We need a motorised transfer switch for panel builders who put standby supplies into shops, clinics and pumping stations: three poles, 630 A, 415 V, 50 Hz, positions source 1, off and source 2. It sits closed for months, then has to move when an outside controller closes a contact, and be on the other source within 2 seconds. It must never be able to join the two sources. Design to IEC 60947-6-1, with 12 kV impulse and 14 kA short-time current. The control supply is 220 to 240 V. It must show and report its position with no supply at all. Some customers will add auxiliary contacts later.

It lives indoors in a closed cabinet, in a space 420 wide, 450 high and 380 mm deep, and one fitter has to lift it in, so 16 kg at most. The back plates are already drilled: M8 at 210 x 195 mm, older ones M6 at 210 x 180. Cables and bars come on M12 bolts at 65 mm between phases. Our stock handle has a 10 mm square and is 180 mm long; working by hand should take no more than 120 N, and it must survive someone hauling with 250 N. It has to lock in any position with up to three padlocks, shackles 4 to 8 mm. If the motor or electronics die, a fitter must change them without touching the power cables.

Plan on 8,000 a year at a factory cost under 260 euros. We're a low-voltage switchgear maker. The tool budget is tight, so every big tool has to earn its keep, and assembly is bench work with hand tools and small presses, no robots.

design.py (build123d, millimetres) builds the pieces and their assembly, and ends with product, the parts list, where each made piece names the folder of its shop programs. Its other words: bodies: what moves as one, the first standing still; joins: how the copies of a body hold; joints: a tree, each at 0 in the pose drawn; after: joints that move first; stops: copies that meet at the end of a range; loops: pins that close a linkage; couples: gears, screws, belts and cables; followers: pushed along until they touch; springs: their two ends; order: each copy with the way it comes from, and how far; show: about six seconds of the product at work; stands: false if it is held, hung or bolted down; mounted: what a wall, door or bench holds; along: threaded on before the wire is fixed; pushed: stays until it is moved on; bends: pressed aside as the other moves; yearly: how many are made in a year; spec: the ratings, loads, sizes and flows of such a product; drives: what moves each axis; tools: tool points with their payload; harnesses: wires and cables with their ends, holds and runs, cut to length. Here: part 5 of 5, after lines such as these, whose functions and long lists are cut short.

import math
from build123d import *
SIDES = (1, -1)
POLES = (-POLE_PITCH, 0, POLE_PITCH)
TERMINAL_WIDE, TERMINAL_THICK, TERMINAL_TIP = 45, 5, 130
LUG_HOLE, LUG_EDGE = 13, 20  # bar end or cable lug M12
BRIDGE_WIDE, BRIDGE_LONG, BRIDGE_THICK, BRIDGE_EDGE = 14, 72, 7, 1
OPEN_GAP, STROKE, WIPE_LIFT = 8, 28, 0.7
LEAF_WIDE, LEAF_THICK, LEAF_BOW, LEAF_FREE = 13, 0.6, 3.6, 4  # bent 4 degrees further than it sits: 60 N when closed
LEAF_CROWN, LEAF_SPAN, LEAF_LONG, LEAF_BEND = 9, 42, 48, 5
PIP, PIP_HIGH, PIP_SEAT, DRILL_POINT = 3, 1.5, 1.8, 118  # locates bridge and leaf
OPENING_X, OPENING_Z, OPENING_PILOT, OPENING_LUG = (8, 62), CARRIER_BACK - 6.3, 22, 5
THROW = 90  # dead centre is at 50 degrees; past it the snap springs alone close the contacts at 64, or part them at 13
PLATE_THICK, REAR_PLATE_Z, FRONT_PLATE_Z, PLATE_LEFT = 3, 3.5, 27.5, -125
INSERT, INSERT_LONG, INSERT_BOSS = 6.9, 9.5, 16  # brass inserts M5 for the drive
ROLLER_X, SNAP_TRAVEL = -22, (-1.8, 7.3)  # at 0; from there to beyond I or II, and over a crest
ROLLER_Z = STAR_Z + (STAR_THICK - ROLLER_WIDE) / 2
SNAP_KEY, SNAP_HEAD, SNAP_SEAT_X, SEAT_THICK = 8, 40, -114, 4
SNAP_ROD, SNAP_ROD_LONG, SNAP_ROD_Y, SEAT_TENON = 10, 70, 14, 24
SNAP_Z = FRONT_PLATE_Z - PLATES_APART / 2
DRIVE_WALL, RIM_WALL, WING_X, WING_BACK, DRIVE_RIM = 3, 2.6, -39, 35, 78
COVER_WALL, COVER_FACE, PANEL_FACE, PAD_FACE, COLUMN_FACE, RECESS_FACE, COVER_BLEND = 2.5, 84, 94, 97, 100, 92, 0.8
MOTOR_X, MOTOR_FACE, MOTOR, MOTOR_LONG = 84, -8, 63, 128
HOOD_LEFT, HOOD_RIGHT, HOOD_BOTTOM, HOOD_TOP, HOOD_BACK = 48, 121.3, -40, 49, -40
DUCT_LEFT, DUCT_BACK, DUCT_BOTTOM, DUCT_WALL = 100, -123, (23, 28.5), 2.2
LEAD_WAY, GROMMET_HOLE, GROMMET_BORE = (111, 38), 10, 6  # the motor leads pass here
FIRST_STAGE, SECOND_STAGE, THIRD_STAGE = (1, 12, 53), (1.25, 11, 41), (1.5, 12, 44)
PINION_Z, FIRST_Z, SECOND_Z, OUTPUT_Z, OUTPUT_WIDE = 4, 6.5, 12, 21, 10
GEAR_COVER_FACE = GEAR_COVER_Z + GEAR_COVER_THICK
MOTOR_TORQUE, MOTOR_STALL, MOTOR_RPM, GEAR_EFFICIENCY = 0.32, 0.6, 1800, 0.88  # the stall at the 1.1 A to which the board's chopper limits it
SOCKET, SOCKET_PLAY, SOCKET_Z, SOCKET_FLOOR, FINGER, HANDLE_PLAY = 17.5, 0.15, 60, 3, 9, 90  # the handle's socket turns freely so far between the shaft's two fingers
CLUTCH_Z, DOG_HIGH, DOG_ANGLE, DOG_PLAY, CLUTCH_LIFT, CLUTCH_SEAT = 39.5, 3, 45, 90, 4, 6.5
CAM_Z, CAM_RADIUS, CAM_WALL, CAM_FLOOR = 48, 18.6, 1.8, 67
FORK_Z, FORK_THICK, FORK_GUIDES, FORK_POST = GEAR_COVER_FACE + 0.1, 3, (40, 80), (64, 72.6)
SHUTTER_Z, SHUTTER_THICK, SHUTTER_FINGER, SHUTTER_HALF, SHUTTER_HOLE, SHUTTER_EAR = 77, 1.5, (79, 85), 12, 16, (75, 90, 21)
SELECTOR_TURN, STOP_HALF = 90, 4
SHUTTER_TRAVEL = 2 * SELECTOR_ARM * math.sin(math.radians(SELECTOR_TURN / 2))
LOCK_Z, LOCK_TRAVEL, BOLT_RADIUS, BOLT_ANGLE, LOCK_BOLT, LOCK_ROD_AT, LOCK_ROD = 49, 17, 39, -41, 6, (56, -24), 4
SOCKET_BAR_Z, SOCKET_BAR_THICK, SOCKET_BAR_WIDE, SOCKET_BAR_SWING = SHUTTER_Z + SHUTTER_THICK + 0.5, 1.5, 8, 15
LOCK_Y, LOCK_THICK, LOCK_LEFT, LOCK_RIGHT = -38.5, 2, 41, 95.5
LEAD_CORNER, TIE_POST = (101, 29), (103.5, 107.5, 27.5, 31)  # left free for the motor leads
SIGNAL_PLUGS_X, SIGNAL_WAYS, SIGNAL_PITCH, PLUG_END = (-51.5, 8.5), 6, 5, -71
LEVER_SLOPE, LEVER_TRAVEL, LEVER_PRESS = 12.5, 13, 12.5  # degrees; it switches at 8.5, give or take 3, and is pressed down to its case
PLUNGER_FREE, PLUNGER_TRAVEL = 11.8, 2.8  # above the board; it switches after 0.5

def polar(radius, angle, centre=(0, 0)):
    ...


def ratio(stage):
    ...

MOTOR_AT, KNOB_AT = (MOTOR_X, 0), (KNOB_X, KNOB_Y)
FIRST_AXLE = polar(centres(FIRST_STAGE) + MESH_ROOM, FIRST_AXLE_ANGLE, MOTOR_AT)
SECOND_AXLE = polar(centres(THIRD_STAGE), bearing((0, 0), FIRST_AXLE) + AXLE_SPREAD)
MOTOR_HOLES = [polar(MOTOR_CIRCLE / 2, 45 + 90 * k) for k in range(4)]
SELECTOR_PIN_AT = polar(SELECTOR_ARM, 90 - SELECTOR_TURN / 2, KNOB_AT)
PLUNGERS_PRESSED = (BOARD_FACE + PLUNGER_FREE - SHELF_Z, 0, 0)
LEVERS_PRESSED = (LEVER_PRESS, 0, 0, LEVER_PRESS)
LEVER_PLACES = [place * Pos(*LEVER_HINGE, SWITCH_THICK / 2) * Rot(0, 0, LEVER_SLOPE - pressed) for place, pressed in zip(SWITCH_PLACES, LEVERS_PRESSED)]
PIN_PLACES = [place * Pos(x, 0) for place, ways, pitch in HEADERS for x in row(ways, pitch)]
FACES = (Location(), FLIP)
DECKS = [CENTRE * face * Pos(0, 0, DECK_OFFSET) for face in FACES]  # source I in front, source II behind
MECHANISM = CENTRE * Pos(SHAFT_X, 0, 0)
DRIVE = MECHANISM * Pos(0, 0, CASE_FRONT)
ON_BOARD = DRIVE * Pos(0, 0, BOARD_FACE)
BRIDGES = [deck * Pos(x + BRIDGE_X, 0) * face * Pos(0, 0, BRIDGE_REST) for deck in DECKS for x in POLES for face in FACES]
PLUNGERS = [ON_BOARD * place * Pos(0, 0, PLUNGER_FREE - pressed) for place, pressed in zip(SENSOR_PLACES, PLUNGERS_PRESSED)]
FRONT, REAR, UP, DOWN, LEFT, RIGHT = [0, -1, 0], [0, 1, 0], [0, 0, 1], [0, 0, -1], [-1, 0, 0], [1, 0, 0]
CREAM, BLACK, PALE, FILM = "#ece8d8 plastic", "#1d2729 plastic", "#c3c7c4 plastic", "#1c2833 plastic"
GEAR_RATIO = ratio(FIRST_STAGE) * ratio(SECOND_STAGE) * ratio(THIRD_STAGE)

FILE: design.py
DRIVE_TORQUE = math.floor(MOTOR_TORQUE * GEAR_RATIO * GEAR_EFFICIENCY)
HAND_TORQUE = 45  # 250 N on a loose handle of 180
CONTACT_DRAG = 110  # six bridges, each pressed with 60 N; 180 while they climb the lead-in
SOURCES = ("I", "II")
BRIDGE_NUMBERS = range(1, len(BRIDGES) + 1)
SWITCH_NAMES = ("switch 0", "switch I", "switch II", "mode switch")
SENSOR_NAMES = ("sensor 0", "sensor I", "sensor II")
MOTOR_NAME = "permanent-magnet DC motor 63 x 128, 130 V 60 W, 1800 rpm, 0.32 N m, with leads, clockwise seen on the shaft with red positive"
LINED_STRIP = "mild steel strip with sintered bronze and PTFE lining"
SWITCH_NAME = "subminiature microswitch with lever, roller, 20 x 10, 250 V 5 A, right-angle PCB pins"
MODE_SWITCH_NAME = "subminiature microswitch with lever, 20 x 10, gold contacts, 100 mA, right-angle PCB pins"
SENSOR_NAME = "sealed long-stroke microswitch with pin plunger, 13.3 x 5.4, travel 2.8, 100 mA, upright PCB pins"
NEEDLE_NAME = "drawn cup needle bearing HK0608, 6 x 10 x 8"


def at(frame, x, y, z):
    return [round(value, 3) for value in (frame * Pos(x, y, z)).position]


def way(angle):
    x, z = polar(1, angle)
    return [x, 0, z]


def copies(name, last, first=1):
    return [f"{name}-{k}" for k in range(first, last + 1)]


def of_deck(name, count, deck):
    return copies(name, count * (deck + 1), count * deck + 1)


def made(material, finish, *names, **more):
    return {name: {"folder": name.lower().replace(" ", "_"), "material": material, "finish": finish, **more} for name in names}


def bought(what, *names, **more):
    return {name: {"bought": what, **more} for name in names}


def put(what, side=None, travel=None):
    step = {"put": [what] if isinstance(what, str) else what}
    return {**step, "from": side, "travel": travel} if side else step


def group(name, *steps):
    return {"group": name, "steps": list(steps)}


def hinge(name, place, on="frame", **more):
    return {"name": name, "type": "hinge", "on": on, "moves": name, "at": place, "axis": FRONT, **more}


def slide(name, place, axis, span, on="frame", **more):
    return {"name": name, "type": "slide", "on": on, "moves": name, "at": place, "axis": axis, "range": span, **more}


def deck_steps(deck, side):
    k, name = deck + 1, f"carrier {SOURCES[deck]}"
    bridges, leaves = of_deck("Contact bridge", 6, deck), of_deck("Contact spring", 6, deck)
    return [
        put(f"Deck base-{k}", side, 130), put(of_deck("Base screw", 4, deck), side, 70),
        put(of_deck("Splitter plate", 18, deck), side, 40), put(of_deck("Terminal", 6, deck), side, 30), put(of_deck("Carrier buffer", 2, deck), side, 40),
        group(name, put(f"Contact carrier-{k}"),
              *[{"put": bridges[first::2], "path": [[0, 2 * s * side[1], 0], [0, 0, 60]]} for first, s in enumerate(SIDES)],
              put(leaves, UP, 65), put(f"Opening spring-{k}", RIGHT, 125)),
        put(f"@{name}", side, 90), put(f"Deck cover-{k}", side, 60), put(of_deck("Deck screw", 6, deck), side, 70)]


SWITCH_CASES, SWITCH_LEVERS = [*copies("Microswitch", 3), "Mode switch-1"], [*copies("Microswitch lever", 3), "Mode switch lever-1"]
PINS_OF = {"Signal header-1": copies("Header pin", SIGNAL_WAYS), "Report header-1": copies("Header pin", 2 * SIGNAL_WAYS, SIGNAL_WAYS + 1),
           "Supply header-1": copies("Header pin", len(PIN_PLACES), 2 * SIGNAL_WAYS + 1)}

product = {
    "name": "Motorised changeover switch, three poles, 630 A",
    "yearly": 8000,
    "pieces": {
        **made("BMC", CREAM, "Centre frame", "Deck base", "Deck cover", "Contact carrier", "Mechanism cover"),
        **made("copper ETP", "silver", "Terminal", "Contact bridge"),
        **made("stainless spring steel 301", "stainless steel", "Contact spring", "Detent spring", flexible=True),
        **made("steel DC01", "zinc steel", "Splitter plate"),
        **made("steel DC01", "blackened steel", "Lock slide"),
        **made("mild steel S235", "blackened steel", "Rear plate", "Spring seat", "Spacer"),
        **made("mild steel S235", "zinc steel", "Front plate"),  # plated for its earth tab
        **made("steel C45", "blackened steel", "Cam slide", "Lock disc", "Bolt keeper", "Shutter", "Socket bar"),
        **made("alloy steel 42CrMo4", "blackened steel", "Main shaft", "Drive shaft"),  # quenched and tempered bar
        **made("alloy steel 42CrMo4", "blackened steel", "Crank"),
        **made("cold-heading steel C10C", "zinc steel", "Pillar", "Lock bolt", set=True),
        **made("bearing steel 100Cr6", "steel", "Roller", "Axle", "Short axle"),
        **made("sintered bronze", "bronze", "Rear bush", "Front bush"),
        **made("sintered steel", "steel", "Striker", "Handle socket", "Star cam", "Snap slide", "Motor pinion", "First gear", "Second gear", "Output gear", "Clutch sleeve"),
        **made("spring steel", "steel", "Snap spring", "Opening spring", "Clutch spring", "Lock spring"),
        **made("PC V0", "#b6bcb8 plastic", "Phase barrier"),
        **made("PC V0", BLACK, "Front cover", "Top cover"),
        **made("PC", "clear", "Light pipe"),
        **made("PA6-GF30 V0", "#dedacf plastic", "Drive housing", "Gear cover", "Crank guard"),
        **made("rubber PU", "#b5772a rubber", "Carrier buffer"),
        **made("PA6-GF30 V0", "#77828e plastic", "Motor hood"),
        **made("PA6-GF30", BLACK, "Mounting bar"),
        **made("PA6-GF30", PALE, "Knob", "Selector cam"),
        **made("PA6", PALE, "Lock grip"),
        **made("PA6", BLACK, "Position flag"),
        **made("PBT-GF30 V0", "white plastic", "Clutch fork", "Sensor cam", "Auxiliary cam"),
        **made("polyester film", FILM, "Deck label", "Source label", "Serial label", "Rating label"),
        **made("FR4", "green plastic", "Control board"),
        # The 4.8 screws are bought with a cutting slot, for thermosets
        **bought("TAPPING 4.8x32", "Deck screw"),
        **bought("TAPPING 4.8x25", "Case screw"),
        **bought("TAPPING 4.8x19", "Base screw", "Plate screw", "Flange screw"),
        **bought("TAPPING 2.9x9.5", "Hood screw", "Gear cover screw", "Shutter screw", "Knob screw", "Board screw"),
        **bought("TAPPING 2.9x6.5", "Guide screw"),

        # Motor, guard and drive screws are bought with a locking patch to DIN 267-28
        **bought("ISO7045 M5x10", "Motor screw"),
        **bought("ISO7045 M3x6", "Guard screw"),
        **bought("ISO4762 M5x90", "Drive screw", finish="blackened steel"),
        **bought("ISO4017 M6x50", "Foot bolt"),
        **bought("ISO4017 M6x16", "Earth bolt"),
        **bought("ISO2338 10x70", "Guide rod"),
        **bought("ISO2338 4x55", "Lock rod"),
        **bought("slotted spring pin ISO 8752 2 x 10, heavy duty, 2.82 kN", "Grip pin", material="spring steel", finish="oiled spring steel", grams=0.15, flexible=True),
        **bought("slotted spring pin ISO 8752 3 x 20, heavy duty, 6.32 kN", "Cam pin", material="spring steel", finish="oiled spring steel", grams=0.7, flexible=True),
        **bought("cylindrical bearing roller 6 x 12, DIN 5402-1", "Roller pin", material="hardened steel, 60 HRC", finish="ground steel", grams=2.6),
        **bought(NEEDLE_NAME, "Needle bearing cup", material="case-hardened sheet steel", finish="bright steel", grams=1.16),
        **bought(NEEDLE_NAME, "Needle bearing needles", material="bearing steel 100Cr6 needles in a steel cage", finish="bright steel", grams=0.95),
        **bought("knurled brass press-in insert M5 x 9.5 for thermosets, for a 6.9 hole", "Insert", material="brass", finish="brass", grams=1.5,
                 threads=[{"male": False, "d": 5, "pitch": 0.8, "from": [0, 0, 0], "to": [0, 0, -INSERT_LONG]}]),
        **bought("serrated flange nut M6, class 8, zinc plated, DIN 6923", "Flange nut", "Earth nut", material="steel, class 8", finish="zinc steel", grams=3.8,
                 threads=[{"male": False, "d": 6, "pitch": 1, "from": [0, 0, 0], "to": [0, 0, 6]}]),
        **bought("large or penny washer ISO7093 M3, 9 x 0.8, zinc steel", "Guide washer", material="mild steel", finish="zinc steel", grams=0.35),
        **bought("shaft circlip DIN 471 22 x 1.2, groove 21 x 1.3", "Circlip", material="spring steel", finish="blackened spring steel", grams=1.5, flexible=True),
        **bought("shaft circlip DIN 471 18 x 1.2, groove 17 x 1.3", "Rear circlip", material="spring steel", finish="blackened spring steel", grams=1.1, flexible=True),
        **bought("flanged plain bush 18 x 20 x 22, flange 26, plastic", "Drive bush", material="filled pa6 with solid lubricant", finish="dark grey plastic", grams=2.2),
        **bought("open snap-in rubber grommet, bore 6, for a 10 hole in a 3 panel", "Grommet", material="rubber EPDM", finish="black rubber", grams=0.5),
        **bought("wrapped composite bush 6 x 8 x 6", "Gear bush", material=LINED_STRIP, finish="tin-plated steel", grams=1),
        **bought("wrapped composite bush 18 x 20 x 15", "Hub bush", material=LINED_STRIP, finish="tin-plated steel", grams=6.7),
        **bought(MOTOR_NAME, "Motor", material="zinc steel", finish="#8d959f paint", grams=1690,
                 threads=[{"male": False, "d": 5, "pitch": 0.8, "from": [x, y, 0], "to": [x, y, -9]} for x, y in MOTOR_HOLES]),
        **bought(MOTOR_NAME, "Motor shaft", material="steel C45", finish="steel", grams=10),
        **bought(SWITCH_NAME, "Microswitch", material="pbt", finish="black plastic", grams=1.4),
        **bought(SWITCH_NAME, "Microswitch lever", material="stainless steel 301", finish="stainless steel", grams=0.25),
        **bought(MODE_SWITCH_NAME, "Mode switch", material="pbt", finish="black plastic", grams=1.4),
        **bought(MODE_SWITCH_NAME, "Mode switch lever", material="stainless steel 301", finish="stainless steel", grams=0.15),
        **bought(SENSOR_NAME, "Sensor switch", material="pbt", finish="black plastic", grams=0.9),
        **bought(SENSOR_NAME, "Sensor switch plunger", material="acetal (POM)", finish="white plastic", grams=0.05),
        **bought("board header for a pluggable terminal, 6 ways at 5 mm, 250 V 12 A, coded at poles 1 and 5", "Signal header", material="PA6 V0", finish="#2f9a55 plastic", grams=2.6),
        **bought("pluggable terminal plug, front screws, 6 ways at 5 mm, 250 V 12 A, coded at poles 1 and 5", "Signal plug", material="PA6 V0", finish="#2f9a55 plastic", grams=18),
        **bought("board header for a pluggable terminal, 6 ways at 5 mm, 250 V 12 A, coded at poles 2 and 6", "Report header", material="PA6 V0", finish="#2f9a55 plastic", grams=2.6),
        **bought("pluggable terminal plug, front screws, 6 ways at 5 mm, 250 V 12 A, coded at poles 2 and 6", "Report plug", material="PA6 V0", finish="#2f9a55 plastic", grams=18),
        **bought("board header for a pluggable terminal, 3 ways at 7.5 mm, 400 V 12 A", "Supply header", material="PA6 V0", finish="#2f9a55 plastic", grams=1.7),
        **bought("pluggable terminal plug, angled, 3 ways at 7.5 mm, 400 V 12 A", "Supply plug", material="PA6 V0", finish="#2f9a55 plastic", grams=6),
        **bought("right-angle contact pin 1 x 1 of the board headers, tinned brass, 12 A", "Header pin", material="brass C260", finish="tin-plated brass", grams=0.14),
    },
    "bodies": {
        "frame": ["Centre frame-1"],
        "main shaft": ["Main shaft-1", "Crank-1", "Star cam-1", "Auxiliary cam-1", "Cam pin-1", "Drive shaft-1", "Rear circlip-1", "Sensor cam-1", "Lock disc-1", "Position flag-1", "Circlip-1", "Clutch spring-1"],
        "handle socket": ["Handle socket-1"],
        "clutch": ["Clutch sleeve-1"],
        "output gear": ["Output gear-1", "Hub bush-1"],
        "second gear": ["Second gear-1", *copies("Gear bush", 4, 3)],
        "first gear": ["First gear-1", *copies("Gear bush", 2)],
        "rotor": ["Motor shaft-1", "Motor pinion-1"],
        "snap slide": ["Snap slide-1", "Roller pin-1", "Needle bearing needles-1", *copies("Guide rod", 2)],
        "roller": ["Roller-1", "Needle bearing cup-1"],
        **{f"carrier {source}": [f"Contact carrier-{k + 1}", f"Cam slide-{k + 1}", f"Striker-{k + 1}", f"Opening spring-{k + 1}", *of_deck("Contact spring", 6, k)] for k, source in enumerate(SOURCES)},
        **{f"bridge {k}": [f"Contact bridge-{k}"] for k in BRIDGE_NUMBERS},
        "selector": ["Knob-1", "Selector cam-1", "Knob screw-1"],
        "shutter": ["Clutch fork-1", "Shutter-1", *copies("Shutter screw", 2)],
        "padlock slide": ["Lock slide-1", "Lock bolt-1", "Lock grip-1", "Grip pin-1"],
        "socket bar": ["Socket bar-1"],
        **{name: [lever] for name, lever in zip(SWITCH_NAMES, SWITCH_LEVERS)},
        **{name: [f"Sensor switch plunger-{k}"] for k, name in enumerate(SENSOR_NAMES, 1)},
    },
    "joins": [
        *[[pillar, plate, "stake"] for pillar in copies("Pillar", 4) for plate in ("Rear plate-1", "Front plate-1")],
        ["Lock bolt-1", "Lock slide-1", "stake"],
        # The plugs are held by their contact springs and latch noses; axles and lock rod are light fits, shut in endwise by the covers
        *[[inner, outer, "press"] for inner, outer in (
            ("Rear bush-1", "Rear plate-1"), ("Front bush-1", "Front plate-1"), ("Needle bearing cup-1", "Roller-1"), ("Roller pin-1", "Snap slide-1"),
            ("Guide rod-1", "Snap slide-1"), ("Guide rod-2", "Snap slide-1"), ("Short axle-1", "Drive housing-1"), ("Axle-1", "Drive housing-1"),
            ("Drive bush-1", "Drive housing-1"), ("Lock rod-1", "Gear cover-1"), ("Grip pin-1", "Lock grip-1"),
            ("Light pipe-1", "Front cover-1"), ("Light pipe-2", "Front cover-1"), ("Signal plug-1", "Signal header-1"), ("Report plug-1", "Report header-1"),
            ("Supply plug-1", "Supply header-1"), ("Striker-1", "Cam slide-1"), ("Striker-2", "Cam slide-2"), ("Cam pin-1", "Main shaft-1"), ("Hub bush-1", "Output gear-1"),
            ("Gear bush-1", "First gear-1"), ("Gear bush-2", "First gear-1"), ("Gear bush-3", "Second gear-1"), ("Gear bush-4", "Second gear-1"))],
        *[[insert, "Mechanism cover-1", "press"] for insert in copies("Insert", 4)],
        *[[spacer, "Drive housing-1", "press"] for spacer in copies("Spacer", 4)],
        *[[pin, header_name, "press"] for header_name, pins in PINS_OF.items() for pin in pins],  # the headers are sold with their pins in
        *[[part, "Control board-1", "solder"] for part in (*SWITCH_CASES, *copies("Sensor switch", 3), *copies("Header pin", len(PIN_PLACES)))],
        *[[barrier, f"Deck base-{k + 1}", "snap"] for k in (0, 1) for barrier in of_deck("Phase barrier", 4, k)],
        ["Top cover-1", "Drive housing-1", "snap"], ["Front cover-1", "Drive housing-1", "snap"],
        ["Deck label-1", "Deck cover-1", "glue"], ["Source label-1", "Centre frame-1", "glue"],
        ["Serial label-1", "Front cover-1", "glue"], ["Rating label-1", "Front cover-1", "glue"],
        ["Motor shaft-1", "Motor pinion-1", "glue"],  # retaining compound; the flat drives it, and no pressing force goes through the motor's bearings
    ],
    "joints": [  # followers have a little more range than their cams ask, and the carriers overrun theirs into the buffers
        hinge("main shaft", at(MECHANISM, 0, 0, FRONT_PLATE_Z), range=[-THROW, THROW]),  # 90 closes source I, -90 source II
        hinge("handle socket", at(DRIVE, 0, 0, SOCKET_Z), "main shaft", range=[-HANDLE_PLAY / 2, HANDLE_PLAY / 2], holds_by="hand"),
        hinge("output gear", at(DRIVE, 0, 0, OUTPUT_Z)),
        hinge("second gear", at(DRIVE, *SECOND_AXLE, SECOND_Z)),
        hinge("first gear", at(DRIVE, *FIRST_AXLE, FIRST_Z)),
        hinge("rotor", at(DRIVE, *MOTOR_AT, MOTOR_FACE)),
        slide("snap slide", at(MECHANISM, ROLLER_X, 0, SNAP_Z), LEFT, list(SNAP_TRAVEL)),
        hinge("roller", at(MECHANISM, ROLLER_X, 0, ROLLER_Z), "snap slide"),
        *[slide(f"carrier {source}", at(deck, 0, 0, 0), RIGHT, [0, STROKE]) for source, deck in zip(SOURCES, DECKS)],
        *[slide(f"bridge {k}", at(place, 0, 0, 0), [round(v) for v in place.z_axis.direction], [0, WIPE_LIFT + 0.3], f"carrier {SOURCES[k > 6]}") for k, place in zip(BRIDGE_NUMBERS, BRIDGES)],
        hinge("selector", at(DRIVE, *KNOB_AT, PANEL_FACE), range=[0, SELECTOR_TURN], holds_by=["Detent spring-1", "Selector cam-1"]),
        slide("shutter", at(DRIVE, FORK_GUIDES[0], 0, FORK_Z), LEFT, [0, SHUTTER_TRAVEL]),
        slide("clutch", at(DRIVE, 0, 0, CLUTCH_Z), FRONT, [0, CLUTCH_LIFT + 0.5], "main shaft"),
        slide("padlock slide", at(DRIVE, *LOCK_ROD_AT, LOCK_Z), FRONT, [0, LOCK_TRAVEL], after={"selector": SELECTOR_TURN}),  # only at I, 0 or II, with the handle out
        hinge("socket bar", at(DRIVE, *LOCK_ROD_AT, SOCKET_BAR_Z), axis=REAR, range=[-1, SOCKET_BAR_SWING + 1]),
        *[hinge(name, at(ON_BOARD * place, 0, 0, 0), axis=REAR, range=[-pressed, LEVER_TRAVEL - pressed]) for name, place, pressed in zip(SWITCH_NAMES, LEVER_PLACES, LEVERS_PRESSED)],
        *[slide(name, at(place, 0, 0, 0), REAR, [-pressed, PLUNGER_TRAVEL - pressed]) for name, place, pressed in zip(SENSOR_NAMES, PLUNGERS, PLUNGERS_PRESSED)],
    ],
    "stops": [
        *[{"joint": "main shaft", "at": s * THROW, "between": ["Crank-1", "Rear plate-1"]} for s in SIDES],
        *[{"joint": "handle socket", "at": s * HANDLE_PLAY / 2, "between": ["Handle socket-1", "Drive shaft-1"]} for s in SIDES],
        *[{"joint": "selector", "at": end, "between": ["Selector cam-1", "Front cover-1"]} for end in (0, SELECTOR_TURN)],
        {"joint": "padlock slide", "at": 0, "between": ["Lock grip-1", "Front cover-1"]},
        {"joint": "padlock slide", "at": LOCK_TRAVEL, "between": ["Lock slide-1", "Shutter-1"]},
    ],
    "loops": [{"between": ["shutter", "selector"], "type": "slot", "at": at(DRIVE, *SELECTOR_PIN_AT, SHUTTER_Z + SHUTTER_THICK / 2), "axis": FRONT, "along": UP}],
    "couples": [
        {"follows": "output gear", "drive": "main shaft", "ratio": 1, "between": ["Output gear-1", "Clutch sleeve-1"]},  # dogs with 90 degrees of play, free in manual mode
        {"follows": "second gear", "drive": "output gear", "ratio": -ratio(THIRD_STAGE), "between": ["Second gear-1", "Output gear-1"]},
        {"follows": "first gear", "drive": "second gear", "ratio": -ratio(SECOND_STAGE), "between": ["First gear-1", "Second gear-1"]},
        {"follows": "rotor", "drive": "first gear", "ratio": -ratio(FIRST_STAGE), "between": ["Motor pinion-1", "First gear-1"]},
    ],
    "followers": [
        {"joint": "snap slide", "between": ["Roller-1", "Star cam-1"], "toward": -1},
        *[{"joint": f"carrier {source}", "between": [f"Striker-{k + 1}", "Crank-1"], "toward": -1} for k, source in enumerate(SOURCES)],
        *[{"joint": f"bridge {k}", "between": [f"Contact bridge-{k}", f"Terminal-{k}"], "toward": -1} for k in BRIDGE_NUMBERS],
        {"joint": "clutch", "between": ["Clutch sleeve-1", "Clutch fork-1"], "toward": -1},
        {"joint": "socket bar", "between": ["Socket bar-1", "Lock slide-1"], "pushed": True},
        *[{"joint": name, "between": [SWITCH_LEVERS[k], "Sensor cam-1" if k < 3 else "Clutch fork-1"], "toward": -1} for k, name in enumerate(SWITCH_NAMES)],
        *[{"joint": name, "between": [f"Sensor switch plunger-{k}", "Sensor cam-1"], "toward": -1} for k, name in enumerate(SENSOR_NAMES, 1)],
    ],
    "bends": [["Detent spring-1", "Selector cam-1"]],
    "springs": [
        *[{"copy": f"Contact spring-{k}", "from": [f"carrier {SOURCES[k > 6]}", at(place, 0, PIP / 2 + 1, BRIDGE_THICK + LEAF_BOW + LEAF_THICK / 2)],
           "to": [f"bridge {k}", at(place, 0, LEAF_SPAN / 2 + 1, BRIDGE_THICK)]} for k, place in zip(BRIDGE_NUMBERS, BRIDGES)],
        *[{"copy": f"Snap spring-{k + 1}", "from": ["snap slide", at(MECHANISM, ROLLER_X - SNAP_HEAD, s * SNAP_ROD_Y, SNAP_Z)], "to": ["frame", at(MECHANISM, SNAP_SEAT_X, s * SNAP_ROD_Y, SNAP_Z)]} for k, s in enumerate(SIDES)],
        *[{"copy": f"Opening spring-{k + 1}", "from": [f"carrier {SOURCES[k]}", at(deck, OPENING_X[0], 0, OPENING_Z)], "to": ["frame", at(deck, OPENING_X[1], 0, OPENING_Z)]} for k, deck in enumerate(DECKS)],
        {"copy": "Clutch spring-1", "from": ["clutch", at(DRIVE, 0, 0, CLUTCH_Z + CLUTCH_SEAT)], "to": ["main shaft", at(DRIVE, 0, 0, CAM_FLOOR)]},
        {"copy": "Lock spring-1", "from": ["padlock slide", at(DRIVE, *LOCK_ROD_AT, LOCK_Z + LOCK_THICK)], "to": ["socket bar", at(DRIVE, *LOCK_ROD_AT, SOCKET_BAR_Z)]},
    ],
    "drives": [{"joint": "main shaft", "by": ["Motor-1", "Motor shaft-1"], "rated": DRIVE_TORQUE,
                "peak": math.floor(MOTOR_STALL * GEAR_RATIO * GEAR_EFFICIENCY), "speed": round(6 * MOTOR_RPM / GEAR_RATIO), "brake": False}],
    # Sources I and II: 415 V AC, 630 A, on the top terminals of the front and the rear deck; the load is on the lower ones.
    # Control supply: 208 to 277 V AC, 0.7 A at most, with earth, on the supply plug; fuse, rectifier, chopper and 5 V converter are on the board.
    # Motor: 130 V DC, 0.58 A, from the chopper, which holds that voltage within 10% and gives 1.1 A at most, through the reversing relays and the motor leads. From 0 to a source takes 0.5 s, from I to II 1.2 s.
    # Switches and lamps sit on the board. Volt-free commands enter by the signal plug; dry contacts for 250 V AC 2 A leave by the report plug, those for 0, I and II straight from the microswitches.
    # The installer wires the three plugs, ties their cables to the cabinet, and bolts its protective earth to the front plate's tab.
    "harnesses": [{
        "name": "Motor leads", "after": "Gear cover-1",
        "ends": {"motor": {"on": "Motor-1", "by": "lead", "at": at(DRIVE, *polar(MOTOR / 2, 42, MOTOR_AT), DUCT_BACK + 14), "out": way(70), "row": FRONT},
                 "board": {"board": "Control board-1", "ref": "J4", "after": "@board", "fitted_in_place": True}},
        "holds": {"grommet": {"by": "Grommet-1", "at": at(DRIVE, *LEAD_WAY, DRIVE_WALL / 2), "along": FRONT},
                  "tie": {"tie": "Gear cover-1", "at": at(DRIVE, sum(TIE_POST[:2]) / 2, TIE_POST[3] + 2.6, GEAR_COVER_FACE + 4.5), "along": FRONT}},
        "runs": [{"via": ["motor", 124, *(at(DRIVE, *LEAD_WAY, z) for z in (DUCT_BACK + 35, HOOD_BACK)), "grommet"], "cover": "sleeve"},
                 ["grommet", 43, "tie", 56, "board"]],
        "wires": [["M1", "board.1", "motor.1", "0.75 mm2 red", 0.58], ["M2", "board.3", "motor.2", "0.75 mm2 black", 0.58], ["PE", "board.5", "motor.3", "0.75 mm2 green-yellow"]],
    }],
    "order": [  # contacts, cams, gears and guides are greased as they go in
        *[group(f"slide {source}", put(f"Cam slide-{k + 1}"), put(f"Striker-{k + 1}", FRONT, 10)) for k, source in enumerate(SOURCES)],
        put("Centre frame-1"), put("@slide II", FRONT, 40), put("@slide I", FRONT, 40),
        group("shaft", put("Main shaft-1"), put("Star cam-1", REAR, 30), put("Crank-1", REAR, 30)),
        group("roller", put("Roller-1"), put(["Needle bearing cup-1", "Needle bearing needles-1"], FRONT, 12)),
        group("snap", put("Snap slide-1"), put("@roller", RIGHT, 15), put("Roller pin-1", FRONT, 20), put(copies("Guide rod", 2), LEFT, 15),
              put(copies("Snap spring", 2), LEFT, 65), put("Spring seat-1", LEFT, 15)),
        group("front plate", put("Front plate-1"), put("Front bush-1", REAR, 10), put("Earth bolt-1", REAR, 25), put("Earth nut-1", FRONT, 25)),
        group("mechanism", put("Rear plate-1"), put("Rear bush-1", FRONT, 10), put(copies("Pillar", 4), FRONT, 10), put("@shaft", FRONT, 40),
              put("@snap", FRONT, 150), put("@front plate", FRONT, 130)),
        put("@mechanism", FRONT, 40), put(copies("Plate screw", 2), FRONT, 50), put("Crank guard-1", FRONT, 150), put(copies("Guard screw", 2), FRONT, 125),
        put("Auxiliary cam-1", FRONT, 110), put("Cam pin-1", DOWN, 25),
        *deck_steps(1, REAR), *deck_steps(0, FRONT),
        put("Deck label-1", FRONT, 60),
        group("case", put("Mechanism cover-1"), put(copies("Insert", 4), FRONT, 15)),
        put("@case", FRONT, 145), put(copies("Case screw", 2), REAR, 60), put(copies("Flange screw", 2), FRONT, 40),
        put(copies("Mounting bar", 2), REAR, 20), put(copies("Foot bolt", 4), REAR, 65),
        *[{"put": of_deck("Flange nut", 2, k), "path": [[0, -18, 0], [-s * 25, 0, 0]]} for k, s in enumerate(SIDES)],
        group("motor", put(["Motor-1", "Motor shaft-1"]), put("Motor pinion-1", FRONT, 15), put("Motor hood-1", FRONT, 140), put(copies("Motor screw", 4), FRONT, 30)),
        *[group(name.lower(), put(name), put(pins, DOWN if name == "Supply header-1" else UP, 15)) for name, pins in PINS_OF.items()],
        group("board", put("Control board-1"), *[put(list(unit), FRONT, 15) for unit in zip(SWITCH_CASES, SWITCH_LEVERS)],
              *[put(list(unit), FRONT, 15) for unit in zip(copies("Sensor switch", 3), copies("Sensor switch plunger", 3))],
              *[put(f"@{name.lower()}", FRONT, 15) for name in PINS_OF]),
        group("first gear", put("First gear-1"), put("Gear bush-1", REAR, 10), put("Gear bush-2", FRONT, 10)),
        group("second gear", put("Second gear-1"), put("Gear bush-3", REAR, 10), put("Gear bush-4", FRONT, 10)),
        group("output gear", put("Output gear-1"), put("Hub bush-1", REAR, 20)),
        group("lock", put("Lock slide-1"), put("Lock bolt-1", FRONT, 60)),
        group("front", put("Front cover-1"), put(copies("Light pipe", 2), REAR, 30), put("Detent spring-1", REAR, 25), put("Knob-1", FRONT, 20),
              put("Selector cam-1", REAR, 25), put("Knob screw-1", REAR, 25)),
        group("drive", put("Drive housing-1"), put(["Short axle-1", "Axle-1"], FRONT, 85), put(copies("Spacer", 4), FRONT, 85), put("Drive bush-1", REAR, 25), put("Grommet-1", REAR, 10),
              put("@motor", REAR, 20), put(copies("Hood screw", 4), FRONT, 90),
              put("@first gear", FRONT, 80), put("@second gear", FRONT, 75), put("@output gear", FRONT, 65),
              put("Gear cover-1", FRONT, 65), put(copies("Gear cover screw", 4), FRONT, 60), put("Clutch fork-1", FRONT, 50),
              put(copies("Guide washer", 2), FRONT, 50), put(copies("Guide screw", 2), FRONT, 50),
              put("Drive shaft-1", FRONT, 90), put("Rear circlip-1", REAR, 10), put("Clutch sleeve-1", FRONT, 45), put("Handle socket-1", FRONT, 25),
              put("@board", FRONT, 45), put(copies("Board screw", 6), FRONT, 45), put("@lock", FRONT, 55), put("Lock spring-1", FRONT, 55),
              put("Clutch spring-1", FRONT, 60), put("Sensor cam-1", FRONT, 60), put("Lock disc-1", FRONT, 40), put("Position flag-1", FRONT, 40), put("Circlip-1", FRONT, 35),
              put("Bolt keeper-1", FRONT, 35), {"put": ["Shutter-1"], "path": [[0, 0, 3], [0, -30, 0]]}, put(copies("Shutter screw", 2), FRONT, 40),
              {"put": ["Socket bar-1"], "path": [[0, 0, 5], [0, -30, 0]]}, put("Lock rod-1", FRONT, 70),
              put("@front", FRONT, 60), put("Lock grip-1", FRONT, 20), put("Grip pin-1", DOWN, 25)),
        put("@drive", FRONT, 140), put(copies("Drive screw", 4), FRONT, 125), put("Supply plug-1", UP, 25), put("Top cover-1", UP, 20),
        put(["Signal plug-1", "Report plug-1"], DOWN, 20),
        put(["Serial label-1", "Rating label-1"], FRONT, 25), put("Source label-1", UP, 60),
        put(of_deck("Phase barrier", 4, 0), FRONT, 75), put(of_deck("Phase barrier", 4, 1), REAR, 75),
    ],
    "show": [
        {"move": {"main shaft": THROW}, "seconds": 1}, {"move": {"main shaft": 0}, "seconds": 0.8},
        {"move": {"main shaft": -THROW}, "seconds": 1}, {"move": {"main shaft": 0}, "seconds": 0.8},
        {"move": {"selector": SELECTOR_TURN}, "seconds": 0.8}, {"move": {"handle socket": HANDLE_PLAY / 2}, "seconds": 0.4}, {"move": {"handle socket": 0}, "seconds": 0.4},
        {"move": {"padlock slide": LOCK_TRAVEL}, "seconds": 0.7},
        {"move": {"padlock slide": 0}, "seconds": 0.5}, {"move": {"selector": 0}, "seconds": 0.7},
    ],
    "stands": False,
    "mounted": copies("Mounting bar", 2),
    "spec": {
        "size": [377, 344, 400],
        "grams": 14000,
        "volts": 415, "amps": 630, "hz": 50, "ka": 14, "bil_kv": 12, "watts_lost": 120, "cooling": "AN",
        "ip": "IP20",  # of the front; the terminals are bare, for shrouds or a cabinet
        "mates": [[f"Terminal-{k}", "lug M12", at(DECKS[k > 6] * FACES[k % 2 == 0], POLES[(k - 1) % 6 // 2], TERMINAL_TIP - LUG_EDGE, TERMINAL_THICK / 2), FRONT if (k > 6) == (k % 2 == 0) else REAR] for k in BRIDGE_NUMBERS],
        "swap": {"pull": FRONT, "grip": "Drive housing-1", "release": "four screws", "live": False, "tools": True},
        "work": [{"drive": "main shaft", "by": "motor", "out": f"carrier {source}", "travel": STROKE, "newtons": CONTACT_DRAG, "rated": 1000 * DRIVE_TORQUE} for source in SOURCES],
        "loads": [{"joint": "main shaft", "newton_metres": HAND_TORQUE}],
    },
}
